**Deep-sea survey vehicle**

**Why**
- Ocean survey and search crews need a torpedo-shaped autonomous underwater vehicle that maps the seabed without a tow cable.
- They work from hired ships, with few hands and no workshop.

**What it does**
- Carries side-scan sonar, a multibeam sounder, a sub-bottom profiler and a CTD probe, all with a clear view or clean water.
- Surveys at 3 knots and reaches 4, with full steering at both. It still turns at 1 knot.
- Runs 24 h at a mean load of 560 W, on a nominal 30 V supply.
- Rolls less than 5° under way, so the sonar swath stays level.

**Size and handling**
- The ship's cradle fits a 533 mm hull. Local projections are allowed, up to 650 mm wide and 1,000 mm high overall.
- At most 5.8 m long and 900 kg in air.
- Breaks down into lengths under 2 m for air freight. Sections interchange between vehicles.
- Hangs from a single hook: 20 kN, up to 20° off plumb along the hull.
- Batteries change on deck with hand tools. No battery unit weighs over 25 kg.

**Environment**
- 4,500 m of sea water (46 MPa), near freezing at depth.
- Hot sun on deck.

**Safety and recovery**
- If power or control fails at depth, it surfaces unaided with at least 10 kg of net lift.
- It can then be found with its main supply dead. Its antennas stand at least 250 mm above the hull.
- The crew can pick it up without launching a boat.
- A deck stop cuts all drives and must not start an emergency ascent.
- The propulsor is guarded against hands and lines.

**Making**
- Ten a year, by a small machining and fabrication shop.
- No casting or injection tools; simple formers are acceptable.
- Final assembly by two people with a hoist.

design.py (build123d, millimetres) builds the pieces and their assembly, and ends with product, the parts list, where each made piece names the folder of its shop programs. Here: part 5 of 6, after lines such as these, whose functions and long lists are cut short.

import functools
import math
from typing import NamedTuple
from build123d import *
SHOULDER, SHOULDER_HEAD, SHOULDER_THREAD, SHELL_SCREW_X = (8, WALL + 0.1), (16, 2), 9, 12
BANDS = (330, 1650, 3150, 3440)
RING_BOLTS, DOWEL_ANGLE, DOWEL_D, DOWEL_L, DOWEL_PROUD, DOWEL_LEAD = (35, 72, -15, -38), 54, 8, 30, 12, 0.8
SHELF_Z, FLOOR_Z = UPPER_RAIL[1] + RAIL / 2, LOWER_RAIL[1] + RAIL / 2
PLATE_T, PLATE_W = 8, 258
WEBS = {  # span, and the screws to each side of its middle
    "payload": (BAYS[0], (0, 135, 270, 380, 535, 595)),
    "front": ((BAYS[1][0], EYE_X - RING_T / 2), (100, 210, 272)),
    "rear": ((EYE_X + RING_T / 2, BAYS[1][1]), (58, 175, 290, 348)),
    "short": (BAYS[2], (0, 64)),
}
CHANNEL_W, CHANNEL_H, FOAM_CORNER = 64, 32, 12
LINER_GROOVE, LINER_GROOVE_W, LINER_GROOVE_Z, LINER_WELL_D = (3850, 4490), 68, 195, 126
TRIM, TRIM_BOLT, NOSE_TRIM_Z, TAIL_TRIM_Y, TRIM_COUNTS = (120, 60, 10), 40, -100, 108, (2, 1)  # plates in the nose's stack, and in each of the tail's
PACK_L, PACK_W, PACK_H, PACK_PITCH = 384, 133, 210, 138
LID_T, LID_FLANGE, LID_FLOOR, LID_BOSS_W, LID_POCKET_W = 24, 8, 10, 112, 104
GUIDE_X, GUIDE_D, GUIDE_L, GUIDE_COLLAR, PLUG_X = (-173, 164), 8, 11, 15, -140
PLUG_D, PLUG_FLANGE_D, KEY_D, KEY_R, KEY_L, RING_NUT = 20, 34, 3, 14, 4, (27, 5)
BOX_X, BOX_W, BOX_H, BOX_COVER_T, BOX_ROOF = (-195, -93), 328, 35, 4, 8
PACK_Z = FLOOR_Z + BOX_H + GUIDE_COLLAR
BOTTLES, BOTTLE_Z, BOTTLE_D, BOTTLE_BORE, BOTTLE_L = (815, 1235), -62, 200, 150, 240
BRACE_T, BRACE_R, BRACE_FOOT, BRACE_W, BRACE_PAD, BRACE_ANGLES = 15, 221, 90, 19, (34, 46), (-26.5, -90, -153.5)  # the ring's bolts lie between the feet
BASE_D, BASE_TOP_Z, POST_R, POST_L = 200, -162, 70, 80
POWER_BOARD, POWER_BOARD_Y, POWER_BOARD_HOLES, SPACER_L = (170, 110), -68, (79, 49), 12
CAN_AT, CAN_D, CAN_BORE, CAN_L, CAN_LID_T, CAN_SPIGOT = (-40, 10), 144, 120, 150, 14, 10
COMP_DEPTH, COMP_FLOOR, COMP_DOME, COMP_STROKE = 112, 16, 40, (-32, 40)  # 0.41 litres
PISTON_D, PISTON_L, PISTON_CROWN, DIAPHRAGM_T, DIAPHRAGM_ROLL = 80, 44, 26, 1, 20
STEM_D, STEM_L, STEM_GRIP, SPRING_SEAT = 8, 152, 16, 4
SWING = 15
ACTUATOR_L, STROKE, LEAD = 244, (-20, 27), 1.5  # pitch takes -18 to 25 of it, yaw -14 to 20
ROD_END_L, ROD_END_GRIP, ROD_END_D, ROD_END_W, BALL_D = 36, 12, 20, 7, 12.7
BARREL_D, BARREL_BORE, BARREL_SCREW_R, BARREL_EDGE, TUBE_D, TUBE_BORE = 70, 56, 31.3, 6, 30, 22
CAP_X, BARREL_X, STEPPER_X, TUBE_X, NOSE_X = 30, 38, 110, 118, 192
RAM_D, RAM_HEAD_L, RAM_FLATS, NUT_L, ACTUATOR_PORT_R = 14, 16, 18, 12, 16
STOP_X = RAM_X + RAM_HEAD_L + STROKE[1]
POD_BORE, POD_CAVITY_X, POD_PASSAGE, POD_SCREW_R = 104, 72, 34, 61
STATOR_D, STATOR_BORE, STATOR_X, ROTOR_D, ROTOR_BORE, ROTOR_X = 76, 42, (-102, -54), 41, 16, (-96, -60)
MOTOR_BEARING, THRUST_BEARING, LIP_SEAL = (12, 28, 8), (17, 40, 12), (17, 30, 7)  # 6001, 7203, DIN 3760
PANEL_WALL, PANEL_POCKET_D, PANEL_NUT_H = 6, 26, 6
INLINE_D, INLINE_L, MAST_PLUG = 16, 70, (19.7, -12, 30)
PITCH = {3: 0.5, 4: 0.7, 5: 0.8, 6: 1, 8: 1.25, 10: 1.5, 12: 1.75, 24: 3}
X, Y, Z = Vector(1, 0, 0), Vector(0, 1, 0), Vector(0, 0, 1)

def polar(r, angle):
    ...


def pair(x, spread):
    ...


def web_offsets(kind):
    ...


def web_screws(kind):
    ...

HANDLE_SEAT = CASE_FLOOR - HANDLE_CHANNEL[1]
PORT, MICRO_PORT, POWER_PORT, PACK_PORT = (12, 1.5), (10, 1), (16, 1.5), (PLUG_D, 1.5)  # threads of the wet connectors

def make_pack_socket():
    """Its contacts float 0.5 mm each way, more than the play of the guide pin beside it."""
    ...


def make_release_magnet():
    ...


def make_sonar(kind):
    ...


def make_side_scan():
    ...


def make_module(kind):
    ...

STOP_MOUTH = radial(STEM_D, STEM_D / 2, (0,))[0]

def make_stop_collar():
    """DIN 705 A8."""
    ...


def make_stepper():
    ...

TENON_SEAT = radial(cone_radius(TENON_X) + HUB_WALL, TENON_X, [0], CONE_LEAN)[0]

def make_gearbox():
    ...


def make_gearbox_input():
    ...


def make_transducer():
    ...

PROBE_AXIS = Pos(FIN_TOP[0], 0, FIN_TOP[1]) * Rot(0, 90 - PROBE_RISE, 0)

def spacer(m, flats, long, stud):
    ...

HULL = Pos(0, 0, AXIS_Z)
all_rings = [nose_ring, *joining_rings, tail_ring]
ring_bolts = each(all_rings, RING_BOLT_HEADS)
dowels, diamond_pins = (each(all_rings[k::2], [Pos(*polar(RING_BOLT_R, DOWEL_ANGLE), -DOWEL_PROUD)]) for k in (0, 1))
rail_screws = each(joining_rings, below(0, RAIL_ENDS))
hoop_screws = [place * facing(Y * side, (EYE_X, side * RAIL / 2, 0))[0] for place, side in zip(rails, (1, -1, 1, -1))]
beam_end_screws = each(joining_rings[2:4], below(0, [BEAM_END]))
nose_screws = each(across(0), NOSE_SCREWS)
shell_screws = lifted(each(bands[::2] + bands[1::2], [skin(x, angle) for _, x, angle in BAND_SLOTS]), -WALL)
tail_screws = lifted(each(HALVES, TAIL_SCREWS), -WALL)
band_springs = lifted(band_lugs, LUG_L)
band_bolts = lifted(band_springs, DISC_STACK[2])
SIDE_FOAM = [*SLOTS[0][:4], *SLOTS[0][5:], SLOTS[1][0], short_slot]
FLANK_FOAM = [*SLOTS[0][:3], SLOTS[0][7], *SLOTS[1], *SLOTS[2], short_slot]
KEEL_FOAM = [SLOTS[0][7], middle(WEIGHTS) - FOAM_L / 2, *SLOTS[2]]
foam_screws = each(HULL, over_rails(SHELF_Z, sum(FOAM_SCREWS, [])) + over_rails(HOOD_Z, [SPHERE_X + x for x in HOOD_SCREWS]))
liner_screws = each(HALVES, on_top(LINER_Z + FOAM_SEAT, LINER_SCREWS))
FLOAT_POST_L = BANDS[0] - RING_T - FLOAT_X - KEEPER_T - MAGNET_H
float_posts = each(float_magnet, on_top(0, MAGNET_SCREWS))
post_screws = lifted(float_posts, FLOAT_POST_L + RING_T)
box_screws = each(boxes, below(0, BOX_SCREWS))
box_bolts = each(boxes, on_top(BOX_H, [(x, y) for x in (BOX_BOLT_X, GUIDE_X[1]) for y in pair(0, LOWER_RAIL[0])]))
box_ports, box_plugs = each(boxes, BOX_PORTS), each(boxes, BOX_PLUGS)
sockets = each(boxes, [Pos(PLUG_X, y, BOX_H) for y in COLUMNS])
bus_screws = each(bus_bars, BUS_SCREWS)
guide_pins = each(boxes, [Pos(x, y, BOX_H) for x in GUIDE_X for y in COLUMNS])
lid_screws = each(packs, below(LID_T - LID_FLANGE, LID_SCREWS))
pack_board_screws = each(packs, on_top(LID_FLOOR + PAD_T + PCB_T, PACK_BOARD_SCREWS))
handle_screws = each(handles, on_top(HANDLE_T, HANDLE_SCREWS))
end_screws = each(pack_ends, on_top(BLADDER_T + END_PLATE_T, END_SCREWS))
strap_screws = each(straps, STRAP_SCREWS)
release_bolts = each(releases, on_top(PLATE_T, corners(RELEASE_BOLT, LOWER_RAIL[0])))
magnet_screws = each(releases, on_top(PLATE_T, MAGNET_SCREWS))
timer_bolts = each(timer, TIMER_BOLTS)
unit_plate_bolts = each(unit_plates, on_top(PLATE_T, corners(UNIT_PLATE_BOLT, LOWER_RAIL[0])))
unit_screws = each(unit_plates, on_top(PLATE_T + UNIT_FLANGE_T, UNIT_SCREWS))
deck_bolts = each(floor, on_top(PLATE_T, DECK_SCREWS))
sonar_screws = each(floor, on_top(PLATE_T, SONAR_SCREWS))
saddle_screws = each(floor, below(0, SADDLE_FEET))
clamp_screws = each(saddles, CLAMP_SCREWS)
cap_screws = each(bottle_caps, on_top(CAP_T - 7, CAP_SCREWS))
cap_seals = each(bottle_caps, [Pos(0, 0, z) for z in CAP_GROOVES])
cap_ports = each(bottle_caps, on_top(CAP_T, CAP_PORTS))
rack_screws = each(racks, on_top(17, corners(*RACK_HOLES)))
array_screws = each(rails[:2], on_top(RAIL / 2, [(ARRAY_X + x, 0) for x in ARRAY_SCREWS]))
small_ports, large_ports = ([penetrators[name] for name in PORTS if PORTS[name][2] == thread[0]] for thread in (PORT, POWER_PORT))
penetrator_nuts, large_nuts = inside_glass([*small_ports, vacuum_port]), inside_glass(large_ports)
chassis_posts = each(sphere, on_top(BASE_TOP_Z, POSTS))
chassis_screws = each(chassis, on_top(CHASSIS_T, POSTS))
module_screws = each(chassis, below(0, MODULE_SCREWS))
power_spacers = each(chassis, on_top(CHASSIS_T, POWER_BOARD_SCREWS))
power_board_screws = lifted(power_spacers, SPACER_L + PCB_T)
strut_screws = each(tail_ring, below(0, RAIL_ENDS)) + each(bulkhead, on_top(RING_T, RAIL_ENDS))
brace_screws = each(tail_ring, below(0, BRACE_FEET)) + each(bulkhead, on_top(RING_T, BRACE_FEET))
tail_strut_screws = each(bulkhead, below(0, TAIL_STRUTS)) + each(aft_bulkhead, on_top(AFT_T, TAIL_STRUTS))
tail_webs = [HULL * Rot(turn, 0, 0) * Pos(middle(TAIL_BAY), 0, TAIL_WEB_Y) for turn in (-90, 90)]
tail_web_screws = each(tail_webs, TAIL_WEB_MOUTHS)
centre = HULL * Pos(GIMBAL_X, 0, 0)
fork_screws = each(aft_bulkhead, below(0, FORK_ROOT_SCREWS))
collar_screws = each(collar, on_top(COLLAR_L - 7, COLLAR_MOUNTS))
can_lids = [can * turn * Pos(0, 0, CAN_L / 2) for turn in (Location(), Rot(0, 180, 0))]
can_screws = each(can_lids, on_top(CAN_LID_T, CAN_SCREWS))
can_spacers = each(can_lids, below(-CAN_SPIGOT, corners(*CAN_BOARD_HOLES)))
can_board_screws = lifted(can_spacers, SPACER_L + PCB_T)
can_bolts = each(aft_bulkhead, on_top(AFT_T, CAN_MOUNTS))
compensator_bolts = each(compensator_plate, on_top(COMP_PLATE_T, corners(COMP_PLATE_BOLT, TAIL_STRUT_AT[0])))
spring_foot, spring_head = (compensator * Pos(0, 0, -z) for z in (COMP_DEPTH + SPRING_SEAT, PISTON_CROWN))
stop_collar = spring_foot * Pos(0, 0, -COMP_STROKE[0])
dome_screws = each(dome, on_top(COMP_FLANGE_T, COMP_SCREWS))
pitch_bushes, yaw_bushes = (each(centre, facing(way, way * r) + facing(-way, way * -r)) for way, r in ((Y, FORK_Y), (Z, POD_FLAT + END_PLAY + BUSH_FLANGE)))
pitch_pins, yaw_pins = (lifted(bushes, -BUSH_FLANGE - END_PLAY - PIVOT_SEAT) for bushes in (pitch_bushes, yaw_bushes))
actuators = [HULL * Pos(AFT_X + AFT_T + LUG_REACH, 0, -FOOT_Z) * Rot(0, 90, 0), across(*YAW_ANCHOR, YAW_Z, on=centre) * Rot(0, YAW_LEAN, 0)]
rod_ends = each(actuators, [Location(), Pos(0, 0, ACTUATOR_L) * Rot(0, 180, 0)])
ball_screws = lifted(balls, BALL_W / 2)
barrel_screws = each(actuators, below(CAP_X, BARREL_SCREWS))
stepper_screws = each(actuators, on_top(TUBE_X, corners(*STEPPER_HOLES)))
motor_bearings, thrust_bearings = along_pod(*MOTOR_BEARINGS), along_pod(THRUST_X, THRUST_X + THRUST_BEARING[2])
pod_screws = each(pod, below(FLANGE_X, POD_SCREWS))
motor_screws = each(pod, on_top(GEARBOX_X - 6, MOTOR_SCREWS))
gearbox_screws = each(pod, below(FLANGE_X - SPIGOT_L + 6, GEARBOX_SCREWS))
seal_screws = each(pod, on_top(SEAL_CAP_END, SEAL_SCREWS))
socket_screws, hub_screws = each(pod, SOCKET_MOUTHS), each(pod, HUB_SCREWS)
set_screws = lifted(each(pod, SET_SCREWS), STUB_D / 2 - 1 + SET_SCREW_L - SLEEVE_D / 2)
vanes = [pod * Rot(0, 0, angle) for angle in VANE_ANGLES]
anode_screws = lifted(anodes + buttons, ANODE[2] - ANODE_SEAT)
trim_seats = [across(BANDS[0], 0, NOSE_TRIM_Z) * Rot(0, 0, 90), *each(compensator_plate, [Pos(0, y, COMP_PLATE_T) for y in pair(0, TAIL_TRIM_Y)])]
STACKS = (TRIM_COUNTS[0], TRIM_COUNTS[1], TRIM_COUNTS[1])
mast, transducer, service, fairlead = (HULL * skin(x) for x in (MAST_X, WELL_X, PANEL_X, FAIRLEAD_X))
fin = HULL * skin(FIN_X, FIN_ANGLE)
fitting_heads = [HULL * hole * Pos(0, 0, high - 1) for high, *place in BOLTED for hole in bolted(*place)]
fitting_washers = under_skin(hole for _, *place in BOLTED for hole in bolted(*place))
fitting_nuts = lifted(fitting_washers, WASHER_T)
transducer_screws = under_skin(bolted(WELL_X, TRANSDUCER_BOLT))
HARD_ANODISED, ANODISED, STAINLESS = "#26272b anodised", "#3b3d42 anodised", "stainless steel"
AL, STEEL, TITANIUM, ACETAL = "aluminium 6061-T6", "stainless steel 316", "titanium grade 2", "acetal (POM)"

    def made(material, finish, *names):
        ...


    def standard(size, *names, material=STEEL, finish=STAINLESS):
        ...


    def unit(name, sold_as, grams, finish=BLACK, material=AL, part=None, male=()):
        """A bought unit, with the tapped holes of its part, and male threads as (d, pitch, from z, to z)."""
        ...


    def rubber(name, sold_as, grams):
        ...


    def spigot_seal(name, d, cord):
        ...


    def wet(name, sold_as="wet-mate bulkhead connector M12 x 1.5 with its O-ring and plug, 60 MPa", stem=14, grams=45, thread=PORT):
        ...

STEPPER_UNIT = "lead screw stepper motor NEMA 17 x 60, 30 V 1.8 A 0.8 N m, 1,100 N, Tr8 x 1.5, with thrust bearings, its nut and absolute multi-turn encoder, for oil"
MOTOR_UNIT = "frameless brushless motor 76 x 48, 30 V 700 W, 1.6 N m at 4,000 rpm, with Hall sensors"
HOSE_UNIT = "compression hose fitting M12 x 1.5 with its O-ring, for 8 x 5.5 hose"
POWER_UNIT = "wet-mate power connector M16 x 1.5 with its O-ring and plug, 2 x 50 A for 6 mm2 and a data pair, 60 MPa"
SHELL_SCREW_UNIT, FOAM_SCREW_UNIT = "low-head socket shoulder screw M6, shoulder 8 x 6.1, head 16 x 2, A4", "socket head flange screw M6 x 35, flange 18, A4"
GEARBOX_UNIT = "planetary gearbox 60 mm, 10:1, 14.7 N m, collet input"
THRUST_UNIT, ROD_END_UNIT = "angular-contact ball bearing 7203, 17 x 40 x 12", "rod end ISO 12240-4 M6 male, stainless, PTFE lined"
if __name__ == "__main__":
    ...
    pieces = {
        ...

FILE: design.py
        **made("foam", "#efe6c6 plastic", "Recovery float", "Nose foam", "Top foam", "Slotted foam", "Side foam", "Array foam", "Flank foam", "Keel foam", "Centre foam", "Tail liner", "Tail cheek"),
        **made("foam", "#efe6c6 plastic", "Short top foam", "Sphere foam", "Bottle foam", "Profiler foam", "Half foam", "Eye foam", "Ring foam", "Timer foam"),
        # Screws, pivot pins, the eye's nuts and the piston stem get medium threadlocker; those that are undone in service (shells, bands, straps and foam) have a nylon locking patch.
        **standard("ISO10642 M3x16", "Actuator screw"),
        **standard("ISO10642 M4x16", "End screw", "Box screw"),
        **standard("ISO10642 M4x20", "Seal cap screw"),
        **standard("ISO10642 M4x25", "Can screw"),
        **standard("ISO10642 M5x12", "Chassis screw"),
        **standard("ISO10642 M5x16", "Hub screw"),
        **standard("ISO10642 M5x25", "Body screw"),
        **standard("ISO10642 M6x16", "Nose screw"),
        **unit("Shell screw", SHELL_SCREW_UNIT, 7, STAINLESS, STEEL, male=[(6, PITCH[6], 0, -SHOULDER_THREAD)]),
        **unit("Tail screw", SHELL_SCREW_UNIT, 7, STAINLESS, STEEL, male=[(6, PITCH[6], 0, -SHOULDER_THREAD)]),
        **unit("Foam screw", FOAM_SCREW_UNIT, 13, STAINLESS, STEEL, male=[(6, PITCH[6], -11, -35)]),
        **unit("Liner screw", FOAM_SCREW_UNIT, 13, STAINLESS, STEEL, male=[(6, PITCH[6], -11, -35)]),
        **unit("Band spring", "stack of 8 disc springs DIN 2093 A 16 in series, stainless, 10 free, 500 N at 9", 8, STAINLESS, STEEL),
        **standard("ISO10642 M6x20", "Magnet screw", "Sonar screw"),
        **standard("ISO10642 M6x30", "Fork screw", "Post screw"),
        **standard("ISO10642 M8x25", "Strap screw", "Saddle screw"),
        **standard("ISO10642 M8x40", "Brace screw"),
        **standard("ISO10642 M8x45", "Array screw"),
        **standard("ISO10642 M10x35", "Ring bolt"),
        **standard("ISO10642 M10x40", "Tail strut screw"),
        **standard("ISO10642 M10x45", "Rail screw", "Strut screw", "Beam end screw"),
        **standard("ISO4762 M3x6", "Power board screw", "Can board screw"),
        **standard("ISO4762 M3x8", "Bus screw"),
        **standard("ISO4762 M3x10", "Collet screw", "Battery board screw"),
        **standard("ISO4762 M3x12", "Stepper screw"),
        **standard("ISO4762 M4x12", "Module screw"),
        **unit("Lid screw", "socket head flange screw M4 x 20, flange 9, A4", 3, STAINLESS, STEEL, male=[(4, PITCH[4], 0, -20)]),
        **standard("ISO7380 M4x20", "Handle screw"),
        **standard("ISO7380 M6x16", "Web screw", "Tail web screw"),
        **standard(f"ISO4762 M8x{STACKS[0] * TRIM[2] + 15}", "Nose trim bolt"),
        **standard(f"ISO4762 M8x{STACKS[1] * TRIM[2] + 10}", "Tail trim bolt"),
        **standard("ISO4762 M4x25", "Processor screw", "Motor screw"),
        **standard("ISO4762 M6x30", "Bracket screw"),
        **standard("ISO4762 M5x25", "Collar screw"),
        **standard("ISO4762 M5x30", "Dome screw"),
        **standard("ISO4762 M5x35", "Gearbox screw"),
        **standard("ISO4762 M6x16", "Instrument screw"),
        **standard("ISO4762 M6x20", "Compensator bolt", "Foot screw", "Ball screw pin", "Anode screw"),
        **standard("ISO4762 M6x25", "Can bolt", "Propeller screw", "Transducer screw", "Fin bolt"),
        **standard("ISO10642 M6x35", "Beam screw"),
        **standard("ISO4762 M6x35", "Bottle screw", "Fitting bolt"),
        **standard("ISO4762 M8x25", "Release bolt", "Plate bolt", "Deck bolt", "Timer bolt"),
        **standard("ISO4762 M8x45", "Hoop screw"),
        **standard("ISO4762 M8x60", "Band bolt"),
        **standard("ISO4762 M8x55", "Box bolt"),
        **unit("Clamp screw", "socket head flange screw M8 x 90, flange 17, A4", 42, STAINLESS, STEEL, male=[(8, PITCH[8], -62, -90)]),
        **standard("ISO4026 M5x16", "Propeller set screw"),
        **standard("ISO4026 M6x8", "Socket set screw"),
        **standard("ISO7040 M6", "Fitting nut"),
        **standard("ISO4032 M24", "Eye nut"),
        **unit("Panel nut", "thin nut ISO 8675 M12 x 1.5, A4", 8, STAINLESS, STEEL),
        **unit("Stop collar", "shaft collar DIN 705 A8, A4", 9, STAINLESS, STEEL, make_stop_collar()),
        **standard("ISO4026 M4x4", "Stop screw"),
        **standard("ISO4035 M6", "Lock nut"),
        **standard("ISO4035 M12x1.5", "Penetrator nut"),
        **standard("ISO4035 M16x1.5", "Large penetrator nut"),
        **unit("Connector nut", "ring nut M20 x 1.5 for a pin spanner, A4", 9, STAINLESS, STEEL),
        **standard("ISO7089 M5", "Dome washer"),
        **standard("ISO7089 M6", "Head washer", "Fitting washer", "Transducer washer"),
        **standard("ISO7089 M8", "Box washer"),
        **unit("Stepper screw seal", "bonded sealing washer 3.1 x 6.4 x 1, A4 with NBR lip", 0.2, STAINLESS, STEEL),
        **unit("Motor screw seal", "bonded sealing washer 4.1 x 7.2 x 1, A4 with NBR lip", 0.2, STAINLESS, STEEL),
        **standard("ISO2338 8x30", "Ring dowel"),
        **unit("Diamond pin", "diamond locating pin, press-fit shank 8 m6 x 18, head 7.9 g6 x 12 with lands of 1.6, A4", 10, STAINLESS, STEEL),
        **standard("BEARING 6001", "Motor bearing inner", "Motor bearing outer", material="bearing steel 100Cr6", finish="steel"),
        **spigot_seal("Bottle seal", BOTTLE_BORE, 3.5),
        **spigot_seal("Can seal", CAN_BORE, 2),
        **spigot_seal("Actuator seal", BARREL_BORE, 2),
        **spigot_seal("Body seal", POD_BORE, 2),
        **spigot_seal("Motor seal", STATOR_D, 2),
        **spigot_seal("Cap seal", THRUST_BEARING[1], 1.5),
        **standard(f"ORING {RAM_D - 0.8:g}x2", "Ram seal", material="rubber NBR", finish="black rubber"),
        **rubber("Bladder", "flanged rolling diaphragm 88 x 50, NBR", 25),
        **rubber("Diaphragm", "flanged rolling diaphragm 90 x 80, NBR on fabric", 30),
        **rubber("Cradle pad", "rubber edge profile, NBR, joined into a ring", 320),
        **rubber("Shaft seal", "spring-loaded lip seal DIN 3760 A 17 x 30 x 7, NBR", 6),
        **unit("Cell block", "potted lithium-polymer cell block 3.7 V 60 Ah, pressure tolerant, with thermistor", 1200, "#2b2118 plastic", "TPU"),
        **unit("Pack plug", "keyed blind-mate wet plug M20 x 1.5 with its O-ring, 2 x 30 A and 2 data pins", 70, material=STEEL, male=[(*PACK_PORT, LID_FLOOR - 2, LID_FLOOR + 6)]),
        **unit("Relief valve", "low-profile pressure relief valve M10 x 1 with its O-ring, opens at 0.3 bar", 8, material=STEEL, male=[(*MICRO_PORT, 0, -HANDLE_SEAT)]),
        **unit("Box plug", "screw plug M10 x 1 with its O-ring", 13, material=STEEL, male=[(*MICRO_PORT, 0, -BOX_ROOF)]),
        **unit("Pack fill plug", "screw plug M10 x 1 with its O-ring", 14, material=STEEL, male=[(*MICRO_PORT, 0, -LID_FLOOR)]),
        **unit("Pack handle", "polyester webbing handle 25 x 410 with eyelets, 100 kg", 15, "black fabric", "fabric"),
        **unit("Trunk fuse", "strip fuse 50 A 58 V, solid bodied, for oil", 4, material="copper"),
        **unit("Pack socket", "keyed floating blind-mate wet socket M20 x 1.5 with its O-ring, 2 x 30 A and 2 data pins", 65, material=STEEL, part=make_pack_socket(), male=[(*PACK_PORT, 2 - BOX_ROOF, -BOX_ROOF - 6)]),
        **unit("Guide pin", "shouldered locating pin 8 mm with M6 stud", 30, STAINLESS, STEEL, male=[(6, 1, 0, -12)]),
        **wet("Box connector", POWER_UNIT, grams=90, thread=POWER_PORT),
        **wet("Bottle connector"),
        **wet("Can connector", POWER_UNIT, grams=90, thread=POWER_PORT),
        **wet("Penetrator", "wet-mate bulkhead connector M12 x 1.5 for glass, 8 contacts, with its plug, 60 MPa", 22),
        **wet("Power penetrator", f"{POWER_UNIT}, for glass", 24, 100, POWER_PORT),
        **wet("Antenna penetrator", "wet-mate bulkhead connector M16 x 1.5 for glass, two 50 ohm coaxial ways and two pins, with its plug, 60 MPa", 24, 100, POWER_PORT),
        **wet("Vacuum port", "vacuum port M12 x 1.5 for glass, with its sealing cap, 60 MPa", 22, 30),
        **unit("Mast connector", "wet-mate connector pair, two 50 ohm coaxial ways and two pins, 60 MPa", 40),
        **unit("In-line connector", "wet-mate in-line connector pair, 8 contacts, 60 MPa", 30),
        **unit("Equator tape", "self-adhesive butyl sealing tape 24 mm", 30, material="rubber"),
        **wet("Oil fitting", HOSE_UNIT),
        **wet("Can fitting", HOSE_UNIT),
        **wet("Tube fitting", "compression hose fitting M12 x 1.5 with its O-ring, for 6 x 4 tube"),
        **wet("Motor fitting", "adjustable hose elbow M16 x 1.5 with its O-ring, bore 10", grams=95, thread=POWER_PORT),
        **wet("Motor hose fitting", "compression hose fitting M16 x 1.5 with its O-ring, bore 10", grams=70, thread=POWER_PORT),
        **wet("Fill coupling", "self-sealing quick coupling nipple M12 x 1.5 with its O-ring, shut-off poppet and cap", grams=50),
        **wet("Service connector", "wet-mate Ethernet bulkhead connector M12 x 1.5, capped", grams=25),
        **wet("Power switch", "subsea magnetic switch M12 x 1.5, 48 V 2 A", grams=25),
        **unit("Actuator fitting", "compression hose fitting M10 x 1 with its O-ring, for 6 x 4 tube", 25, material=STEEL, male=[(*MICRO_PORT, 0, -12)]),
        **unit("Release magnet", "subsea permanent holding magnet 80 x 25, 800 N, with 24 V 12 W release coil", 900, STAINLESS, STEEL, make_release_magnet()),
        **unit("Release timer", "subsea release timer with its own 24 V primary cells for three coils, pressure switch and watchdog input, 6,000 m", 1500),
        **unit("Magnet post", f"hexagon spacer M6 x {FLOAT_POST_L}, male and female", 80, STAINLESS, STEEL, spacer(6, 10, FLOAT_POST_L, 12), [(6, 1, 0, -12)]),
        **unit("Float eye", "long-shank eye bolt M8 x 40, A4", 65, STAINLESS, STEEL),
        **unit("Trim weight", "coated lead ballast plate 120 x 60 x 10", 800, "dark grey paint", "lead"),
        **unit("Profiler transmitter", "sub-bottom profiler transmitter 2 to 16 kHz, 6,000 m", 14000),
        **unit("Profiler hydrophone", "sub-bottom profiler hydrophone array, 6,000 m", 3000, part=make_sonar("hydrophone")),
        **unit("Multibeam receiver", "multibeam receiver 400 kHz, 6,000 m", 3600, part=make_sonar("receiver")),
        **unit("Multibeam projector", "multibeam projector 400 kHz, 6,000 m", 3800, part=make_sonar("projector")),
        **unit("Side-scan array", "side-scan array 120 and 410 kHz, 6,000 m", 6500, part=make_side_scan()),
        **unit("Sonar processor", "sonar processor card cage 30 V 45 W", 2200, "aluminium"),
        **unit("Navigation unit", "inertial navigation unit with 300 kHz Doppler log, 30 V 20 W, titanium, 6,000 m", 21000, "titanium", TITANIUM),
        **unit("Depth sensor", "quartz depth sensor 30 V, 7,000 m", 250, "titanium", TITANIUM, male=[(10, 1.5, 0, -PLATE_T)]),
        **unit("Lower hemisphere", "glass instrument housing 17 inch, 6,700 m, drilled half", 8600, "clear", "glass"),
        **unit("Upper hemisphere", "glass instrument housing 17 inch, 6,700 m, half drilled for a vacuum port", 8600, "clear", "glass"),
        **unit("Computer", "PC/104 computer 12 V 25 W with Ethernet, RS-485 and acoustic modem cards", 900, "aluminium", part=make_module("computer")),
        **unit("Network switch", "8-port Ethernet switch 12 V 3 W", 160, part=make_module("switch")),
        **unit("Converter", "DC converter 18 to 36 V in, 12 V 100 W", 170, part=make_module("converter")),
        **unit("Locator", "GPS receiver with satellite and radio modems and strobe driver, 12 V 4 W, with its own primary cells for 10 days", 380, part=make_module("locator")),
        **unit("Motor drive", "brushless motor drive 5 to 40 V 30 A, pulse input, for oil", 160),
        **unit("Chassis post", "hexagon spacer M5 x 80, male and female", 32, STAINLESS, STEEL, spacer(5, 8, POST_L, 10), [(5, 0.8, 0, -10)]),
        **unit("Power board spacer", "hexagon spacer M3 x 12, male and female", 2, STAINLESS, STEEL, spacer(3, 5.5, SPACER_L, 4), [(3, 0.5, 0, -4)]),
        **unit("Can spacer", "hexagon spacer M3 x 12, male and female", 2, STAINLESS, STEEL, spacer(3, 5.5, SPACER_L, 4), [(3, 0.5, 0, -4)]),
        **unit("Anode", "zinc anode 60 x 30 x 20", 230, "zinc", "zinc"),
        **unit("Button anode", "zinc button anode 30 x 20", 90, "zinc", "zinc"),
        **unit("Pitch bush", "flanged polymer bush 8 x 10 x 13 for sea water", 1, "#d8d2b0 plastic", ACETAL),
        **unit("Yaw bush", "flanged polymer bush 8 x 10 x 13 for sea water", 1, "#d8d2b0 plastic", ACETAL),
        **unit("Guide ring", "split rod guide ring 14 x 16 x 5.8", 1, "#d8d2b0 plastic", ACETAL),
        **unit("Pitch pin", "shoulder screw ISO 7379 8 x 16, M6", 13, STAINLESS, STEEL, male=[(6, 1, 0, -11)]),
        **unit("Yaw pin", "shoulder screw ISO 7379 8 x 16, M6", 13, STAINLESS, STEEL, male=[(6, 1, 0, -11)]),
        **unit("Rod end", ROD_END_UNIT, 16, STAINLESS, STEEL, male=[(6, 1, 14, ROD_END_L)]),
        **unit("Rod end ball", ROD_END_UNIT, 5, STAINLESS, STEEL),
        **unit("Stepper", STEPPER_UNIT, 500, part=make_stepper()),
        **unit("Lead screw", STEPPER_UNIT, 35, STAINLESS, STEEL),
        **unit("Lead nut", STEPPER_UNIT, 10, "bronze", "phosphor bronze"),
        **unit("Stator", MOTOR_UNIT, 850, "copper", "mild steel S235"),
        **unit("Rotor", MOTOR_UNIT, 300, "steel", "mild steel S235"),
        **unit("Hall sensor ring", "Hall sensor ring 5 V, three sensors", 12, "#1d6b3a paint", "FR4"),
        **unit("Gearbox", GEARBOX_UNIT, 260, "aluminium", part=make_gearbox()),
        **unit("Gearbox input", GEARBOX_UNIT, 90, "steel", "case-hardening steel 16MnCr5", make_gearbox_input()),
        **unit("Gearbox output", GEARBOX_UNIT, 130, "steel", "case-hardening steel 16MnCr5"),
        **unit("Thrust bearing inner", THRUST_UNIT, 24, "steel", "bearing steel 100Cr6"),
        **unit("Thrust bearing outer", THRUST_UNIT, 41, "steel", "bearing steel 100Cr6"),
        **unit("Circlip", "circlip DIN 471 17 x 1", 1, "steel", "spring steel"),
        **unit("Bearing shim", "shim ring DIN 988 17 x 24, 0.5 to 0.9 thick, chosen to leave no play", 1, "steel", "spring steel"),
        **unit("Motor wave washer", "wave spring washer 21 x 28 for a 6001 bearing, 2.3 free, 45 N at 1.5", 0.5, "steel", "spring steel"),
        **unit("Thrust wave spring", "nested wave spring 32 x 40, two turns of 0.4, 4 free, 280 N at 3", 2.5, "steel", "spring steel"),
        **unit("Positioning antenna", "potted GPS patch antenna, 6,000 m", 30, "#3a2a22 plastic", "TPU"),
        **unit("Link antenna", "potted satellite-link and radio antenna, 6,000 m", 30, "#3a2a22 plastic", "TPU"),
        **unit("Strobe", "potted LED strobe 12 V 1 W, 6,000 m", 4, "clear", "acrylic"),
        **unit("Transducer", "acoustic modem and tracking transducer, 6,000 m", 1400, "#e6eef5 plastic", "TPU", make_transducer()),
        **unit("CTD probe", "conductivity, temperature and sound-speed probe 12 V, 6,000 m", 300, "#d5d9d2 plastic", TITANIUM),
    }
    for name in ("Circlip", "Guide ring", "Motor wave washer", "Thrust wave spring"):
        pieces[name]["flexible"] = True
    pieces["Connector nut"]["threads"] = [{"male": False, "d": PLUG_D, "pitch": PACK_PORT[1], "from": [0, 0, 0], "to": [0, 0, RING_NUT[1]]}]
    pieces["Panel nut"]["threads"] = [{"male": False, "d": PORT[0], "pitch": PORT[1], "from": [0, 0, 0], "to": [0, 0, PANEL_NUT_H]}]
    pieces["Piston stem"]["threads"] = [{"male": True, "d": STEM_D, "pitch": PITCH[STEM_D], "from": [0, 0, 0], "to": [0, 0, -STEM_GRIP - 2]}]
    pieces["Piston"]["threads"] = [{"male": False, "d": STEM_D, "pitch": PITCH[STEM_D], "from": [0, 0, -PISTON_CROWN], "to": [0, 0, STEM_GRIP + 2 - PISTON_CROWN]}]

    # =================================================================== Joins and bodies
    def copies(name, count, first=1):
        return [f"{name}-{k}" for k in range(first, first + count)]

    def joined(how, names, others):
        """Each of names is joined to one of others, in equal shares."""
        return [[name, others[k * len(others) // len(names)], how] for k, name in enumerate(names)]

    RINGS = ["Nose ring-1", *copies("Joining ring", 6), "Tail ring-1"]
    SHELLS = ["Nose shell-1", *(f"{bay} lower shell-1" for bay in ("Payload", "Battery", "Short", "Tail"))]

    def rails_at(level, stations):
        """The rail that each of a row of foam blocks lies against, on one side and then on the other."""
        name = lambda x, side: f"Short {'upper ' * (level == 'upper')}rail-{side}" if x > BANDS[2] else f"{'Battery' if x > BANDS[1] else 'Payload'} {level} rail-{side}"
        return [name(x, side) for side in (1, 2) for x in stations]

    SIDES, FLANKS, KEELS = (copies(name, count) for name, count in (("Side foam", 2 * len(SIDE_FOAM)), ("Flank foam", 2 * len(FLANK_FOAM)), ("Keel foam", len(KEEL_FOAM))))

    joins = [
        *joined("weld", copies("Band lug", 8), copies("Band", 8)[::2]),  # TIG fillets
        *joined("weld", copies("Band nut", 8), copies("Band", 8)[1::2]),
        # Each bolt is drawn down until its disc springs give 500 N, which leaves the gap open; the long shells' free ends slide under the bands
        *([f"Band-{band}", SHELLS[shell], "clamp"] for band, shell in ((2, 0), (2, 1), (4, 2), (6, 3), (8, 3))),
        *joined("press", copies("Ring dowel", 4), RINGS[::2]),
        *joined("press", copies("Diamond pin", 4), RINGS[1::2]),  # lands up and down within 5 degrees, square to the line to the dowel
        *joined("glue", SIDES, rails_at("lower", SIDE_FOAM)),
        *joined("glue", copies("Array foam", 2), copies("Payload lower rail", 2)),
        *joined("glue", copies("Ring foam", 2), ["Joining ring-3", "Joining ring-4"]),
        *joined("glue", copies("Timer foam", 2), ["Side foam-8", "Side foam-17"]),
        # The top foam, which is screwed to the rails, shuts these in
        *joined("rests", copies("Bottle foam", 2), ["Payload deck-1"]),
        ["Profiler foam-1", "Profiler transmitter-1", "rests"],
        *joined("glue", FLANKS, rails_at("upper", FLANK_FOAM)),
        *joined("glue", KEELS, rails_at("lower", KEEL_FOAM)[: len(KEELS)]),
        *joined("glue", copies("Centre foam", 3), ["Side foam-7", "Ring foam-1", "Tail liner-2"]),
        *joined("glue", copies("Tail cheek", 2), copies("Tail web", 2)),
        ["Recovery float-1", "Nose cap-1", "glue"],  # polyurethane adhesive
        *joined("glue", ["Float keeper-1", "Float eye-1"], ["Recovery float-1"]),  # epoxy
        *joined("glue", copies("Float spring", 2), ["Nose foam-1"]),  # the last coil is potted in its pocket
        ["Float keeper-1", "Release magnet-3", "magnet"],
        ["Nose foam-1", "Nose ring-1", "glue"],
        *joined("glue", copies("Case floor", 9), copies("Battery case", 9)),  # solvent cement
        *joined("glue", copies("Cell block", 72), copies("Case floor", 9)),  # urethane
        *([f"Cell link-{7 * pack + k + 1}", f"Cell block-{8 * pack + k + next_one}", "solder"] for pack in range(9) for k in range(7) for next_one in (1, 2)),
        *joined("magnet", copies("Drop weight", 2), copies("Release magnet", 2)),
        *joined("clamp", copies("Saddle clamp", 4), copies("Bottle", 2)),
        ["Chassis base-1", "Lower hemisphere-1", "glue"],  # silicone
        *(["Equator tape-1", half, "glue"] for half in ("Upper hemisphere-1", "Lower hemisphere-1")),  # self-adhesive; it is peeled off for service
        *joined("solder", copies("Trunk fuse", 6), copies("Bus bar", 6)[1::2]),
        ["Cradle pad-1", "Tail ring-1", "glue"],
        ["Cradle pad-2", "Tail bulkhead-1", "glue"],
        *joined("press", copies("Pitch bush", 2), ["Fork arm-2", "Fork arm-1"]),
        *joined("press", copies("Yaw bush", 2), ["Gimbal ring-1"]),
        *joined("glue", copies("Lead nut", 2), copies("Ram", 2)),  # retaining compound
        ["Stator-1", "Motor housing-1", "glue"],  # retaining compound
        ["Hall sensor ring-1", "Stator-1", "glue"],  # epoxy
        ["Rotor-1", "Rotor shaft-1", "glue"],  # retaining compound
        ["Gearbox input-1", "Rotor shaft-1", "clamp"],  # its collet
        *joined("press", copies("Motor bearing inner", 2), ["Rotor shaft-1"]),
        *joined("press", copies("Thrust bearing inner", 2), ["Propeller shaft-1"]),
        ["Shaft seal-1", "Seal cap-1", "press"],
        ["Propeller sleeve-1", "Propeller-1", "glue"],  # epoxy
        *joined("glue", copies("Vane", 8), ["Duct hub-1"]),  # solvent cement
        *joined("glue", copies("Vane", 8), ["Duct-1"]),
        *joined("glue", ["Mast foot-1", "Mast head-1"], ["Mast-1"]),  # methacrylate, on masked ends
        *joined("glue", ["Positioning antenna-1", "Link antenna-1", "Strobe-1"], ["Mast head-1"]),
        ["CTD probe-1", "Probe fin-1", "glue"],
        ["Mast connector-1", "Mast foot-1", "glue"],  # urethane potting
        *joined("rests", copies("In-line connector", 4), ["Tail liner-1"]),
    ]

    def actuator_bodies(axis, k):
        own = lambda *names: [f"{name}-{k}" for name in names]
        case = own("Actuator housing", "Actuator cap", "Actuator seal", "Actuator fitting", "Stepper", "Ram seal", "Guide ring")
        return {
            f"{axis} actuator": [*case, *copies("Actuator screw", 6, 6 * k - 5), *copies("Stepper screw", 4, 4 * k - 3), *copies("Stepper screw seal", 4, 4 * k - 3), f"Rod end-{2 * k - 1}", f"Lock nut-{2 * k - 1}"],
            f"{axis} ram": [*own("Ram", "Lead nut"), f"Rod end-{2 * k}", f"Lock nut-{2 * k}"],
            f"{axis} lead screw": own("Lead screw"),
        }

    ones = lambda *names: [f"{name}-1" for name in names]
    bodies = {
        "hull": ones("Aft bulkhead"),
        "gimbal": [*ones("Gimbal ring", "Actuator lug", "Yaw arm"), *copies("Foot screw", 4), *copies("Pitch pin", 2), *copies("Yaw bush", 2), *copies("Rod end ball", 2, 2), *copies("Ball screw pin", 2, 2), "Button anode-3", "Anode screw-6"],
        "thruster": [
            *ones("Swivel body", "Interface plate", "Body seal", "Motor seal", "Motor housing", "Motor fitting", "Stator", "Hall sensor ring", "Gearbox", "Seal cap", "Cap seal", "Shaft seal", "Duct hub", "Duct", "Yaw bracket"),
            *ones("Motor wave washer", "Thrust wave spring"), "Button anode-4", "Anode screw-7",
            *copies("Body screw", 6), *copies("Motor screw", 6), *copies("Motor screw seal", 6), *copies("Gearbox screw", 4), *copies("Seal cap screw", 4), *copies("Hub screw", 8), *copies("Bracket screw", 2),
            *copies("Motor bearing outer", 2), *copies("Thrust bearing outer", 2), *copies("Vane", 8), *copies("Yaw pin", 2), "Rod end ball-4", "Ball screw pin-4",
        ],
        "propeller": [*ones("Propeller", "Propeller sleeve", "Propeller shaft", "Propeller screw", "Gearbox output", "Circlip", "Bearing shim"), *copies("Propeller set screw", 3), *copies("Socket set screw", 2), *copies("Thrust bearing inner", 2)],
        "rotor": [*ones("Rotor", "Rotor shaft", "Gearbox input", "Collet screw"), *copies("Motor bearing inner", 2)],
        "piston": ones("Piston", "Piston stem", "Stop collar", "Stop screw"),
        **actuator_bodies("pitch", 1),
        **actuator_bodies("yaw", 2),
    }

    def hinge(name, on, moves, place, axis, **more):
        return {"name": name, "type": "hinge", "on": on, "moves": moves, "at": place.position, "axis": axis, **more}

    def actuator_joints(axis, on, place):
        stroke = place.z_axis.direction
        return [
            hinge(f"{axis} anchor", on, f"{axis} actuator", place, place.y_axis.direction),
            {"name": f"{axis} stroke", "type": "slide", "on": f"{axis} actuator", "moves": f"{axis} ram", "at": (place * Pos(0, 0, STOP_X)).position, "axis": stroke, "range": STROKE},
            hinge(f"{axis} screw", f"{axis} actuator", f"{axis} lead screw", place * Pos(0, 0, STEPPER_X), stroke),
        ]

    joints = [
        hinge("pitch", "hull", "gimbal", centre, Y, range=pair(0, SWING)),
        hinge("yaw", "gimbal", "thruster", centre, Z, range=pair(0, SWING)),
        hinge("propeller", "thruster", "propeller", thrust_bearings[1], X),
        hinge("rotor", "thruster", "rotor", motor_bearings[1], X),
        {"name": "compensator", "type": "slide", "on": "hull", "moves": "piston", "at": spring_foot.position, "axis": Z, "range": COMP_STROKE, "holds_by": "load"},
        *actuator_joints("pitch", "hull", actuators[0]),
        *actuator_joints("yaw", "gimbal", actuators[1]),
    ]

    # =================================================================== Order of assembly
    def put(names, way=Z, travel=300, **more):
        return [{"put": [names] if isinstance(names, str) else list(names), "from": way, "travel": travel, **more}]

    def steer(names, *moves):
        return [{"put": [names] if isinstance(names, str) else list(names), "path": list(moves)}]

    def fit(name, places, share=0, shares=1, travel=60, way=1):
        """Puts in one share of a piece's copies, each along its own z."""
        count, steps = len(places) // shares, {}
        for k in range(share * count, (share + 1) * count):
            steps.setdefault(tuple(round(way * v, 4) + 0 for v in places[k].z_axis.direction), []).append(f"{name}-{k + 1}")
        return [step for out, names in steps.items() for step in put(names, out, travel)]

    def group(name, *steps):
        return [{"group": name, "steps": [step for some in steps for step in some]}]

    def first(*names):
        return [{"put": list(names)}]

    def pack_steps(k):
        n = k + 1
        lid = group(
            f"lid {n}",
            first(f"Battery lid-{n}"),
            put([f"Pack plug-{n}", f"Pack fill plug-{n}"], -Z, 30),
            put([f"Connector nut-{n}", f"Thermal pad-{n}"], Z, 30),
            put(f"Battery board-{n}", Z, 30),
            fit("Battery board screw", pack_board_screws, k, 9, 20),
            put(f"Lid gasket-{n}", Z, 20),
        )
        return lid + group(
            f"pack {n}",
            first(f"Battery case-{n}"),
            put(f"Case floor-{n}", Z, 20),
            put([f"Pack handle-{n}", f"Relief valve-{n}"], Z, 20),
            fit("Handle screw", handle_screws, k, 9, 30),
            put(copies("Cell block", 8, 8 * k + 1), -Z, 200),
            put(copies("Cell link", 7, 7 * k + 1), -Z, 50),
            put(f"Bladder-{n}", X, 60),
            put(f"End plate-{n}", X, 20),
            fit("End screw", end_screws, k, 9, 25),
            put(f"@lid {n}", -Z, 30),
            fit("Lid screw", lid_screws, k, 9, 40),
        )

    def box_steps(k):
        n = k + 1
        return group(f"plus bar {n}", first(f"Bus bar-{2 * n}"), put(copies("Trunk fuse", 2, 2 * k + 1), Z, 10)) + group(
            f"box {n}",
            first(f"Junction box-{n}"),
            fit("Pack socket", sockets, k, 3, 30),
            put(copies("Connector nut", 3, 3 * k + 10), -Z, 40),
            put(f"Bus bar-{2 * k + 1}", -Z, 30),
            put(f"@plus bar {n}", -Z, 30),
            fit("Bus screw", bus_screws, k, 3, 30),
            fit("Box connector", box_ports, k, 3, 20),
            fit("Box plug", box_plugs, k, 3, 20),
            put(f"Box membrane-{n}", -Z, 10),
            put(f"Box cover-{n}", -Z, 20),
            fit("Box screw", box_screws, k, 3, 25),
        )

    def bottle_steps(k):
        steps = []
        for c in (2 * k, 2 * k + 1):
            rack = [put(f"Sonar processor-{k + 1}", X, 30), fit("Processor screw", rack_screws, k, 2, 190)] if c == 2 * k else []
            steps += group(f"cap {c + 1}", first(f"Bottle cap-{c + 1}"), fit("Bottle seal", cap_seals, c, 4, 30, -1), fit("Bottle connector", cap_ports, c, 4, 20), *rack)
        closing = [put(f"@cap {c + 1}", way, 210) + fit("Bottle screw", cap_screws, c, 4) for c, way in ((2 * k, -X), (2 * k + 1, X))]
        return steps + group(f"bottle {k + 1}", first(f"Bottle-{k + 1}"), *closing)

    def actuator_steps(k):
        n, out = k + 1, actuators[k].z_axis.direction
        end = lambda e: group(f"rod end {e}", first(f"Rod end-{e}", f"Rod end ball-{e}"), put(f"Lock nut-{e}", rod_ends[e - 1].z_axis.direction, 20))
        return [
            *end(2 * n - 1),
            *end(2 * n),
            *group(f"ram {n}", first(f"Ram-{n}"), put(f"Lead nut-{n}", -out, 20)),
            *group(f"actuator cap {n}", first(f"Actuator cap-{n}"), put(f"Actuator seal-{n}", out, 10), put(f"Actuator fitting-{n}", -out, 20)),
            *group(
                f"actuator {n}",
                first(f"Actuator housing-{n}"),
                put(f"Ram seal-{n}", out, 25),
                put(f"Guide ring-{n}", out, 20),
                put(f"@ram {n}", -out, 180),
                put([f"Stepper-{n}", f"Lead screw-{n}"], -out, 125),
                fit("Stepper screw seal", stepper_screws, k, 2, 20),
                fit("Stepper screw", stepper_screws, k, 2, 20),
                put(f"@actuator cap {n}", -out, 20),
                fit("Actuator screw", barrel_screws, k, 2, 30),
                put(f"@rod end {2 * n}", out, 20),
                *([put("@rod end 1", -out, 20)] if k == 0 else []),
            ),
        ]

    def section_steps(k, rail_names, *between):
        """The frame of a cylindrical section: its rails between two rings."""
        return [
            first(f"Joining ring-{2 * k + 1}"),
            put(rail_names, X, 30),
            fit("Rail screw", rail_screws, 2 * k, 6),
            *between,
            put(f"Joining ring-{2 * k + 2}", X, 30),
            fit("Rail screw", rail_screws, 2 * k + 1, 6),
            fit("Diamond pin", diamond_pins, k, 4, 30, -1),
            fit("Ring dowel", dowels, k + 1, 4, 30, -1),
        ]

    def web_steps(kind, name):
        ahead = [2 * len(web_screws(other)) for other in WEBS][: list(WEBS).index(kind) + 1]
        steps = put(copies(name, 2), -Z, 340)
        for side, way in enumerate((-Y, Y)):
            row, start = len(web_offsets(kind)), sum(ahead[:-1]) + side * ahead[-1] // 2 + 1
            steps += put(copies("Web screw", row, start), way, 30) + put(copies("Web screw", row, start + row), -Z, 30)
        return steps

    def anode_steps(k):
        name, out = (copies("Anode", 3) + copies("Button anode", 4))[k], anode_screws[k].z_axis.direction
        return put(name, out, 20) + put(f"Anode screw-{k + 1}", out, 30)

    def trim_steps(k, bolts):
        out = trim_seats[k].z_axis.direction
        return [step for name in copies("Trim weight", STACKS[k], sum(STACKS[:k]) + 1) for step in put(name, out, 20)] + put(bolts, out, 70)

    def unit_steps(k, name):
        return [put(f"Instrument plate-{k + 1}"), fit("Plate bolt", unit_plate_bolts, k, 2), anode_steps(k + 3), put(name, Z, 520), fit("Instrument screw", unit_screws, k, 2, 30)]

    def fitting_steps(k, name, bolts=None):
        nuts = fit("Fitting washer", fitting_washers, k, 4, 40) + fit("Fitting nut", fitting_nuts, k, 4, 40)
        return [put(name, Z, 30), fit("Head washer", fitting_heads, k, 4, 40), bolts or fit("Fitting bolt", fitting_heads[:6], k, 3, 40), nuts]

    def can_lid_steps(k, board, *ports):
        inward = -can_lids[k].z_axis.direction
        return group(f"can lid {k + 1}", first(f"Can lid-{k + 1}"), put(f"Can seal-{k + 1}", inward, 15), put(ports, -inward, 20), fit("Can spacer", can_spacers, k, 2, 10), put(board, inward, 20), fit("Can board screw", can_board_screws, k, 2, 15))

    def joint_steps(k):
        """Between the webs the lowest bolt of a ring is let down from above, and the others come from outside."""
        steps = []
        for n in (2 * k, 2 * k + 1):
            if n == 0:
                steps += fit("Ring bolt", ring_bolts, n, 8, 36)
                continue
            if n == 7:  # through the fork of a sphere brace
                steps += steer(copies("Ring bolt", 4, 4 * n + 1), X * 36, Vector(0, *polar(300, BRACE_ANGLES[0])))
                continue
            for j, angle in enumerate(RING_BOLTS):
                bolt = ring_bolts[4 * n + j]
                way = Z * 450 if angle == min(RING_BOLTS) else (bolt.position - all_rings[n].position).project_to_plane(Plane.YZ) / 2
                steps += steer(f"Ring bolt-{4 * n + j + 1}", bolt.z_axis.direction * 36, way)
        return steps

    order = [
        *(step for k in range(9) for step in pack_steps(k)),
        *(step for k in range(3) for step in box_steps(k)),
        *(step for k in range(2) for step in bottle_steps(k) + actuator_steps(k)),
        *(step for k in range(8) for step in group(f"band {k + 1}", first(f"Band-{k + 1}"), put(copies("Band nut" if k % 2 else "Band lug", 2, k + 1 - k % 2), -Z if k % 2 else Z, 40))),
        *(step for k in range(2) for step in group(f"release {k + 1}", first(f"Release plate-{k + 1}"), put(f"Release magnet-{k + 1}", -Z, 20), fit("Magnet screw", magnet_screws, k, 2, 30), anode_steps(k + 1))),
        *group("rotor", first("Rotor shaft-1"), put("Rotor-1", -X, 70), put(ones("Motor bearing inner", "Motor bearing outer"), -X, 15), put(["Motor bearing inner-2", "Motor bearing outer-2"], X, 60)),
        *group("stator", first("Stator-1"), put("Hall sensor ring-1", -X, 10)),
        *group("gearing", first("Interface plate-1"), put("Motor seal-1", -X, 15), put("Body seal-1", X, 15), put(ones("Gearbox", "Gearbox input", "Gearbox output"), X, 20), fit("Gearbox screw", gearbox_screws)),
        *group(
            "motor",
            first("Motor housing-1"),
            put("Motor fitting-1", -X, 20),
            anode_steps(6),
            put("Motor wave washer-1", X, 100),
            put("@stator", X, 80),
            put("@rotor", X, 100),
            put("@gearing", X, 60),
            fit("Motor screw seal", motor_screws, travel=20),
            fit("Motor screw", motor_screws, travel=40),
            put("Collet screw-1", Z, 45),
            put("Propeller shaft-1", X, 40),
            fit("Socket set screw", socket_screws, travel=15),
        ),
        *group("seal cap", first("Seal cap-1"), put("Cap seal-1", -X, 10), put("Shaft seal-1", -X, 20)),
        *group("duct", first("Duct hub-1"), *(put(f"Vane-{k + 1}", (place * TENON_SEAT).z_axis.direction, 20) for k, place in enumerate(vanes)), put("Duct-1", X, 80)),
        *group("propeller", first("Propeller-1"), put("Propeller sleeve-1", -X, 50)),
        *group(
            "thruster",
            first("Swivel body-1"),
            put("@motor", -X, 250),
            fit("Body screw", pod_screws, travel=30),
            put(ones("Thrust bearing inner", "Thrust bearing outer"), X, 90),
            put(["Thrust bearing inner-2", "Thrust bearing outer-2"], X, 80),
            put(ones("Bearing shim", "Thrust wave spring"), X, 60),
            put("Circlip-1", X, 60),
            put("@seal cap", X, 60),
            fit("Seal cap screw", seal_screws, travel=30),
            put("@duct", X, 130),
            fit("Hub screw", hub_screws, travel=20),
            put("@propeller", X, 130),
            put("Propeller screw-1", X, 80),
            fit("Propeller set screw", set_screws, travel=35),
        ),
        *group("gimbal", first("Gimbal ring-1"), fit("Yaw bush", yaw_bushes, travel=20, way=-1), put(ones("Yaw arm", "Actuator lug"), -X, 20), put(copies("Foot screw", 4), -X, 30), anode_steps(5)),
        *can_lid_steps(0, "Tail board-1", *copies("Tube fitting", 2), "Motor hose fitting-1"),
        *can_lid_steps(1, "Motor drive-1", "Can fitting-1", "Fill coupling-1", "Can connector-1"),
        *group("controller", first("Controller can-1"), put("@can lid 1", X, 60), put("@can lid 2", -X, 60), fit("Can screw", can_screws, travel=30)),
        *group("piston", first("Piston-1"), put("Piston stem-1", -Z, 40), put("Stop collar-1", -Z, 90), put("Stop screw-1", (stop_collar * STOP_MOUTH).z_axis.direction, 10)),
        *group(
            "compensator",
            first("Compensator plate-1"),
            put("Compensator body-1", Z, 130),
            put("Compensator spring-1", Z, 130),
            put("@piston", Z, 170),
            put("Diaphragm-1", Z, 40),
            put("Compensator dome-1", Z, 20),
            fit("Dome washer", dome_screws, travel=10),
            fit("Dome screw", dome_screws, travel=35),
            put("Oil fitting-1", Z, 20),
            trim_steps(1, copies("Tail trim bolt", 2)),
            trim_steps(2, copies("Tail trim bolt", 2, 3)),
        ),
        *group(
            "chassis",
            first("Chassis base-1"),
            fit("Chassis post", chassis_posts, travel=15),
            put("Chassis-1", Z, 20),
            fit("Chassis screw", chassis_screws, travel=20),
            put(ones("Computer", "Network switch", "Converter", "Locator"), Z, 20),
            fit("Module screw", module_screws, travel=20),
            fit("Power board spacer", power_spacers, travel=10),
            put("Power board-1", Z, 20),
            fit("Power board screw", power_board_screws, travel=15),
        ),
        *group("upper glass", first("Upper hemisphere-1"), put("Vacuum port-1", Z, 30), put("Penetrator nut-8", -Z, 15)),
        *group(
            "sphere",
            first("Lower hemisphere-1"),
            fit("Penetrator", small_ports, travel=30),
            fit("Power penetrator", large_ports[:2], travel=30),
            fit("Antenna penetrator", large_ports[2:], travel=30),
            fit("Penetrator nut", penetrator_nuts[:-1], travel=15),
            fit("Large penetrator nut", large_nuts, travel=15),
            put("@chassis", Z, 220),
            put("@upper glass", Z, 30),
            [{"put": ["Equator tape-1"], "in_place": "wound"}],
        ),
        *group("bulkhead", first("Tail bulkhead-1"), put("Cradle pad-2", -X, 30), put(copies("Tail strut", 4), X, 20), fit("Tail strut screw", tail_strut_screws, 0, 2)),
        *group(
            "fork",
            first("Aft bulkhead-1"),
            put([*copies("Fork arm", 2), "Actuator lug-2", "Anode-1"], X, 20),
            fit("Fork screw", fork_screws, travel=40),
            put([*copies("Foot screw", 2, 5), "Anode screw-1"], X, 30),
            put("@controller", -X, 40),
            fit("Can bolt", can_bolts, travel=30),
            put("Tail collar-1", X, 80),
            fit("Collar screw", collar_screws, travel=35),
            fit("Pitch bush", pitch_bushes, travel=20, way=-1),
            put("@gimbal", X, 350),
            fit("Pitch pin", pitch_pins, travel=35),
            put("@thruster", X, 210),
            fit("Yaw pin", yaw_pins, travel=35),
            steer("Yaw bracket-1", X * -25, Y * 26, Z * 150),
            steer(copies("Bracket screw", 2), X * -32, Y * -50, Z * 150),
            put("@actuator 1", -Z, 150),
            steer("@actuator 2", X * 3, Z * 150),
            steer("@rod end 3", actuators[1].z_axis.direction * -12.8, Y * 25, Z * 150),  # the barrel is turned to screw it in
            fit("Ball screw pin", ball_screws, travel=25),
        ),
        *group(
            "tail section",
            first("Tail ring-1"),
            put("Cradle pad-1", X, 30),
            put(copies("Sphere strut", 4) + copies("Sphere brace", 3), X, 20),
            fit("Strut screw", strut_screws, 0, 2),
            fit("Brace screw", brace_screws, 0, 2),
            put("@sphere", X, 450),
            put("@bulkhead", X, 100),
            fit("Strut screw", strut_screws, 1, 2),
            fit("Brace screw", brace_screws, 1, 2),
            put("@compensator", X, 450),
            fit("Compensator bolt", compensator_bolts, travel=25),
            put("@fork", X, 240),
            fit("Tail strut screw", tail_strut_screws, 1, 2),
            fit("Tail web", tail_webs),
            fit("Tail web screw", tail_web_screws, travel=30),
            fit("Diamond pin", diamond_pins, 3, 4, 30, -1),
        ),
        *group(
            "deck",
            first("Payload deck-1"),
            put(copies("Saddle", 4), Z, 20),
            fit("Saddle screw", saddle_screws, travel=30),
            put(ones("Multibeam receiver", "Multibeam projector", "Profiler hydrophone"), -Z, 20),
            fit("Sonar screw", sonar_screws, travel=30),
        ),
        *group(
            "payload section",
            *section_steps(0, copies("Payload upper rail", 2) + copies("Payload lower rail", 2)),
            web_steps("payload", "Payload web"),
            *unit_steps(0, "Profiler transmitter-1"),
            put("@deck", Z, 520),
            fit("Deck bolt", deck_bolts, travel=30),
            put("@bottle 1", Z, 300),
            put("@bottle 2", Z, 300),
            put(copies("Saddle clamp", 4), Z, 150),
            fit("Clamp screw", clamp_screws, travel=100),
        ),
        *group("short section", *section_steps(2, copies("Short upper rail", 2) + copies("Short rail", 2)), web_steps("short", "Short web"), *unit_steps(1, "Navigation unit-1"), put("Depth sensor-1", Z, 20)),
        *group("front plug", first("Ring foam-1"), put("Centre foam-2", X, 20)),
        *group("eye", first("Lifting eye-1"), put(copies("Eye nut", 2), -Z, 80)),
        *group("mast", first("Mast-1"), put("Mast foot-1", -Z, 30), put("Mast connector-1", -Z, 50), put("Mast head-1", Z, 20), put(ones("Positioning antenna", "Link antenna", "Strobe"), Z, 20)),
        *group("service panel", first("Service panel-1"), put(ones("Service connector", "Power switch"), service.z_axis.direction, 20), put(copies("Panel nut", 2), -service.z_axis.direction, 30)),
        *group("probe", first("Probe fin-1"), put("CTD probe-1", (fin * PROBE_AXIS).z_axis.direction, 100)),
        *group(
            "tail cover",
            first("Tail upper shell-1"),
            *fitting_steps(0, "@mast"),
            *fitting_steps(1, "@service panel"),
            *fitting_steps(3, "@probe", fit("Fin bolt", fitting_heads[6:], travel=40)),
            put("Transducer seat-1", Z, 20),
            put("Transducer-1", Z, 20),
            fit("Transducer washer", transducer_screws, travel=10),
            fit("Transducer screw", transducer_screws, travel=30),
        ),
        *group("payload cover", first("Payload upper shell-1"), *fitting_steps(2, "Fairlead-1")),
        *group("float", first("Nose cap-1"), put("Recovery float-1", X, 160), put(ones("Float keeper", "Float eye"), X, 60)),
        *group("float magnet", first("Release magnet-3"), fit("Magnet post", float_posts, travel=20)),
        *group("nose foam", first("Nose foam-1"), put(copies("Float spring", 2), -X, 60)),
        *group("nose ring", first("Nose ring-1"), fit("Ring dowel", dowels, 0, 4, 30, -1), put("@float magnet", -X, 20), fit("Post screw", post_screws, travel=40), trim_steps(0, copies("Nose trim bolt", 2))),
        *(
            step
            for steps in section_steps(1, copies("Battery upper rail", 2) + copies("Battery lower rail", 2), put("Lifting hoop-1", X, 850), fit("Hoop screw", hoop_screws), put("Lifting beam-1", X, 1480))
            for step in steps
        ),
        *fit("Beam end screw", beam_end_screws),
        *web_steps("front", "Front battery web"),
        *web_steps("rear", "Rear battery web"),
        *put("Beam screw-1", Z, 50),
        *put("@eye", Z, 100),
        *put(copies("Eye nut", 2, 3), -Z, 30),
        # What is as wide as the hull comes in from the side, between the upper rail and the lifting beam
        *steer(["@release 1"], Z * 295, Y * 450),
        *steer(["@release 2"], Z * 295, Y * 450),
        *fit("Release bolt", release_bolts, travel=30),
        *steer("Release timer-1", Z * 275, Y * 450),
        *fit("Timer bolt", timer_bolts, travel=30),
        *(step for k in range(3) for step in steer(f"@box {k + 1}", Z * 40, X * 100, Z * 235, Y * 450)),
        *steer(copies("Bearer", 3), Z * 40, X * -80, Z * 235, Y * 450),
        *fit("Box washer", box_bolts, travel=10),
        *fit("Box bolt", box_bolts),
        *steer(copies("Guide pin", len(guide_pins)), Z * 40, Y * 45, Z * 420),
        *put("@front plug", -X, 220),
        *put("Ring foam-2", X, 40),
        *put("@payload section", -X, 40),
        *joint_steps(1),
        *put("@nose ring", -X, 80),
        *joint_steps(0),
        *put("@short section", X, 40),
        *joint_steps(2),
        *put("@tail section", X, 100),
        *joint_steps(3),
        *put([*SIDES, *copies("Array foam", 2)], Z, 400),
        *put([*FLANKS[: len(FLANK_FOAM)], "Tail cheek-1"], Y, 160),
        *put([*FLANKS[len(FLANK_FOAM) :], "Tail cheek-2"], -Y, 160),
        *put("Side-scan array-1", Y, 80),
        *put("Side-scan array-2", -Y, 80),
        *fit("Array screw", array_screws),
        *put([*KEELS, "Tail liner-2"], -Z, 200),
        *fit("Liner screw", liner_screws, 1, 2, 120),
        *put(["Centre foam-1", "Centre foam-3", *copies("Timer foam", 2), *copies("Bottle foam", 2), "Profiler foam-1"], Z, 460),
        *put(SHELLS[1:], -Z, 300),
        *fit("Shell screw", shell_screws, 1, 2, 25),
        *fit("Tail screw", tail_screws, 1, 2, 25),
        *(step for n in (2, 5, 8) for step in steer(f"@pack {n}", Z * 30, Y * PACK_PITCH, Z * 400)),
        *(step for n in (1, 3, 4, 6, 7, 9) for step in put(f"@pack {n}", Z, 420)),
        *steer(copies("Battery strap", 3), Z * 20, Y * 520),
        *fit("Strap screw", strap_screws, travel=30),
        *(step for k, way in enumerate((Y, -Y)) for step in put(copies("Half foam", 7, 7 * k + 1) + copies("Eye foam", 2, 2 * k + 1), way, 270)),
        *put([*copies("Top foam", 8), "Slotted foam-1", "Short top foam-1", *copies("Sphere foam", 2), "Tail liner-1"], Z, 200),
        *fit("Foam screw", foam_screws, travel=80),
        *fit("Liner screw", liner_screws, 0, 2, 120),
        *put(copies("In-line connector", 4), Z, 100),
        *put("@payload cover", Z, 300),
        *put(ones("Battery upper shell", "Short upper shell"), Z, 340),
        *put("@tail cover", Z, 300),
        *fit("Shell screw", shell_screws, 0, 2, 25),
        *fit("Tail screw", tail_screws, 0, 2, 25),
        *put("@nose foam", -X, 170),
        *put("Nose shell-1", -X, 200),
        *fit("Nose screw", nose_screws, travel=25),
        *(step for k in range(8) for step in put(f"@band {k + 1}", -Z if k % 2 else Z, 300)),
        *fit("Band spring", band_springs, travel=20),
        *fit("Band bolt", band_bolts, travel=70),
        *put(copies("Drop weight", 2), -Z, 90),
        *put("@float", -X, 60),
    ]

    # Diameters. Trunk: 2 x 6 mm2 and a data pair. Survey: 2 x 1.5 mm2 and Ethernet. Single wires: 6 mm2 for the bus, 2.5 mm2 for a pack.
    TRUNK, SURVEY, LEAD_D, THIN, BUS_WIRE, WIRE, PAIR = 14, 10, 6, 4.5, 4.5, 3.6, 2.5
    MOTOR_HOSE, MOTOR_LOOM, MAST_LEAD = 13, 8, 8  # a 13 x 10 hose round 3 x 4 mm2 and the Hall leads; two coaxial lines and the strobe's pair
    BEND, RED, BLUE_LEAD = 3.3, "red plastic", "blue plastic"  # the bend radius, in diameters
    UNDER_PACKS, IN_CHANNEL, IN_GROOVE = PACK_Z - GUIDE_COLLAR / 2, SHELF_Z + CHANNEL_H / 2 + 2, LINER_GROOVE_Z + INLINE_D / 2

    def cable(d, *way, finish="black rubber"):
        """Runs from corner to corner and rounds each; a body's name among the corners carries those that follow."""
        body, corners, through = "hull", [], []
        for part in way:
            if isinstance(part, str):
                body = part
            else:
                corners += [(body, point) for point in part]
        for (_, before), (body, here), (_, after) in zip(corners, corners[1:], corners[2:]):
            into, out = (here - before).normalized(), (after - here).normalized()
            back = BEND * d * math.tan(math.radians(into.get_angle(out)) / 2)
            through += [[body, here - into * back, into], [body, here + out * back, out]]
        ends = [[*corners[k], (corners[b][1] - corners[a][1]).normalized()] for k, a, b in ((0, 0, 1), (-1, -2, -1))]
        return {"d": d, "finish": finish, "through": [ends[0], *through, ends[1]]}

    def via(*points, on=HULL):
        return [(on * Pos(*point)).position for point in points]

    def leave(place, run, start=30):
        """Out of a plug, along its z."""
        return via((0, 0, start), (0, 0, start + run), on=place)

    def enter(place, run, start=30):
        return leave(place, run, start)[::-1]
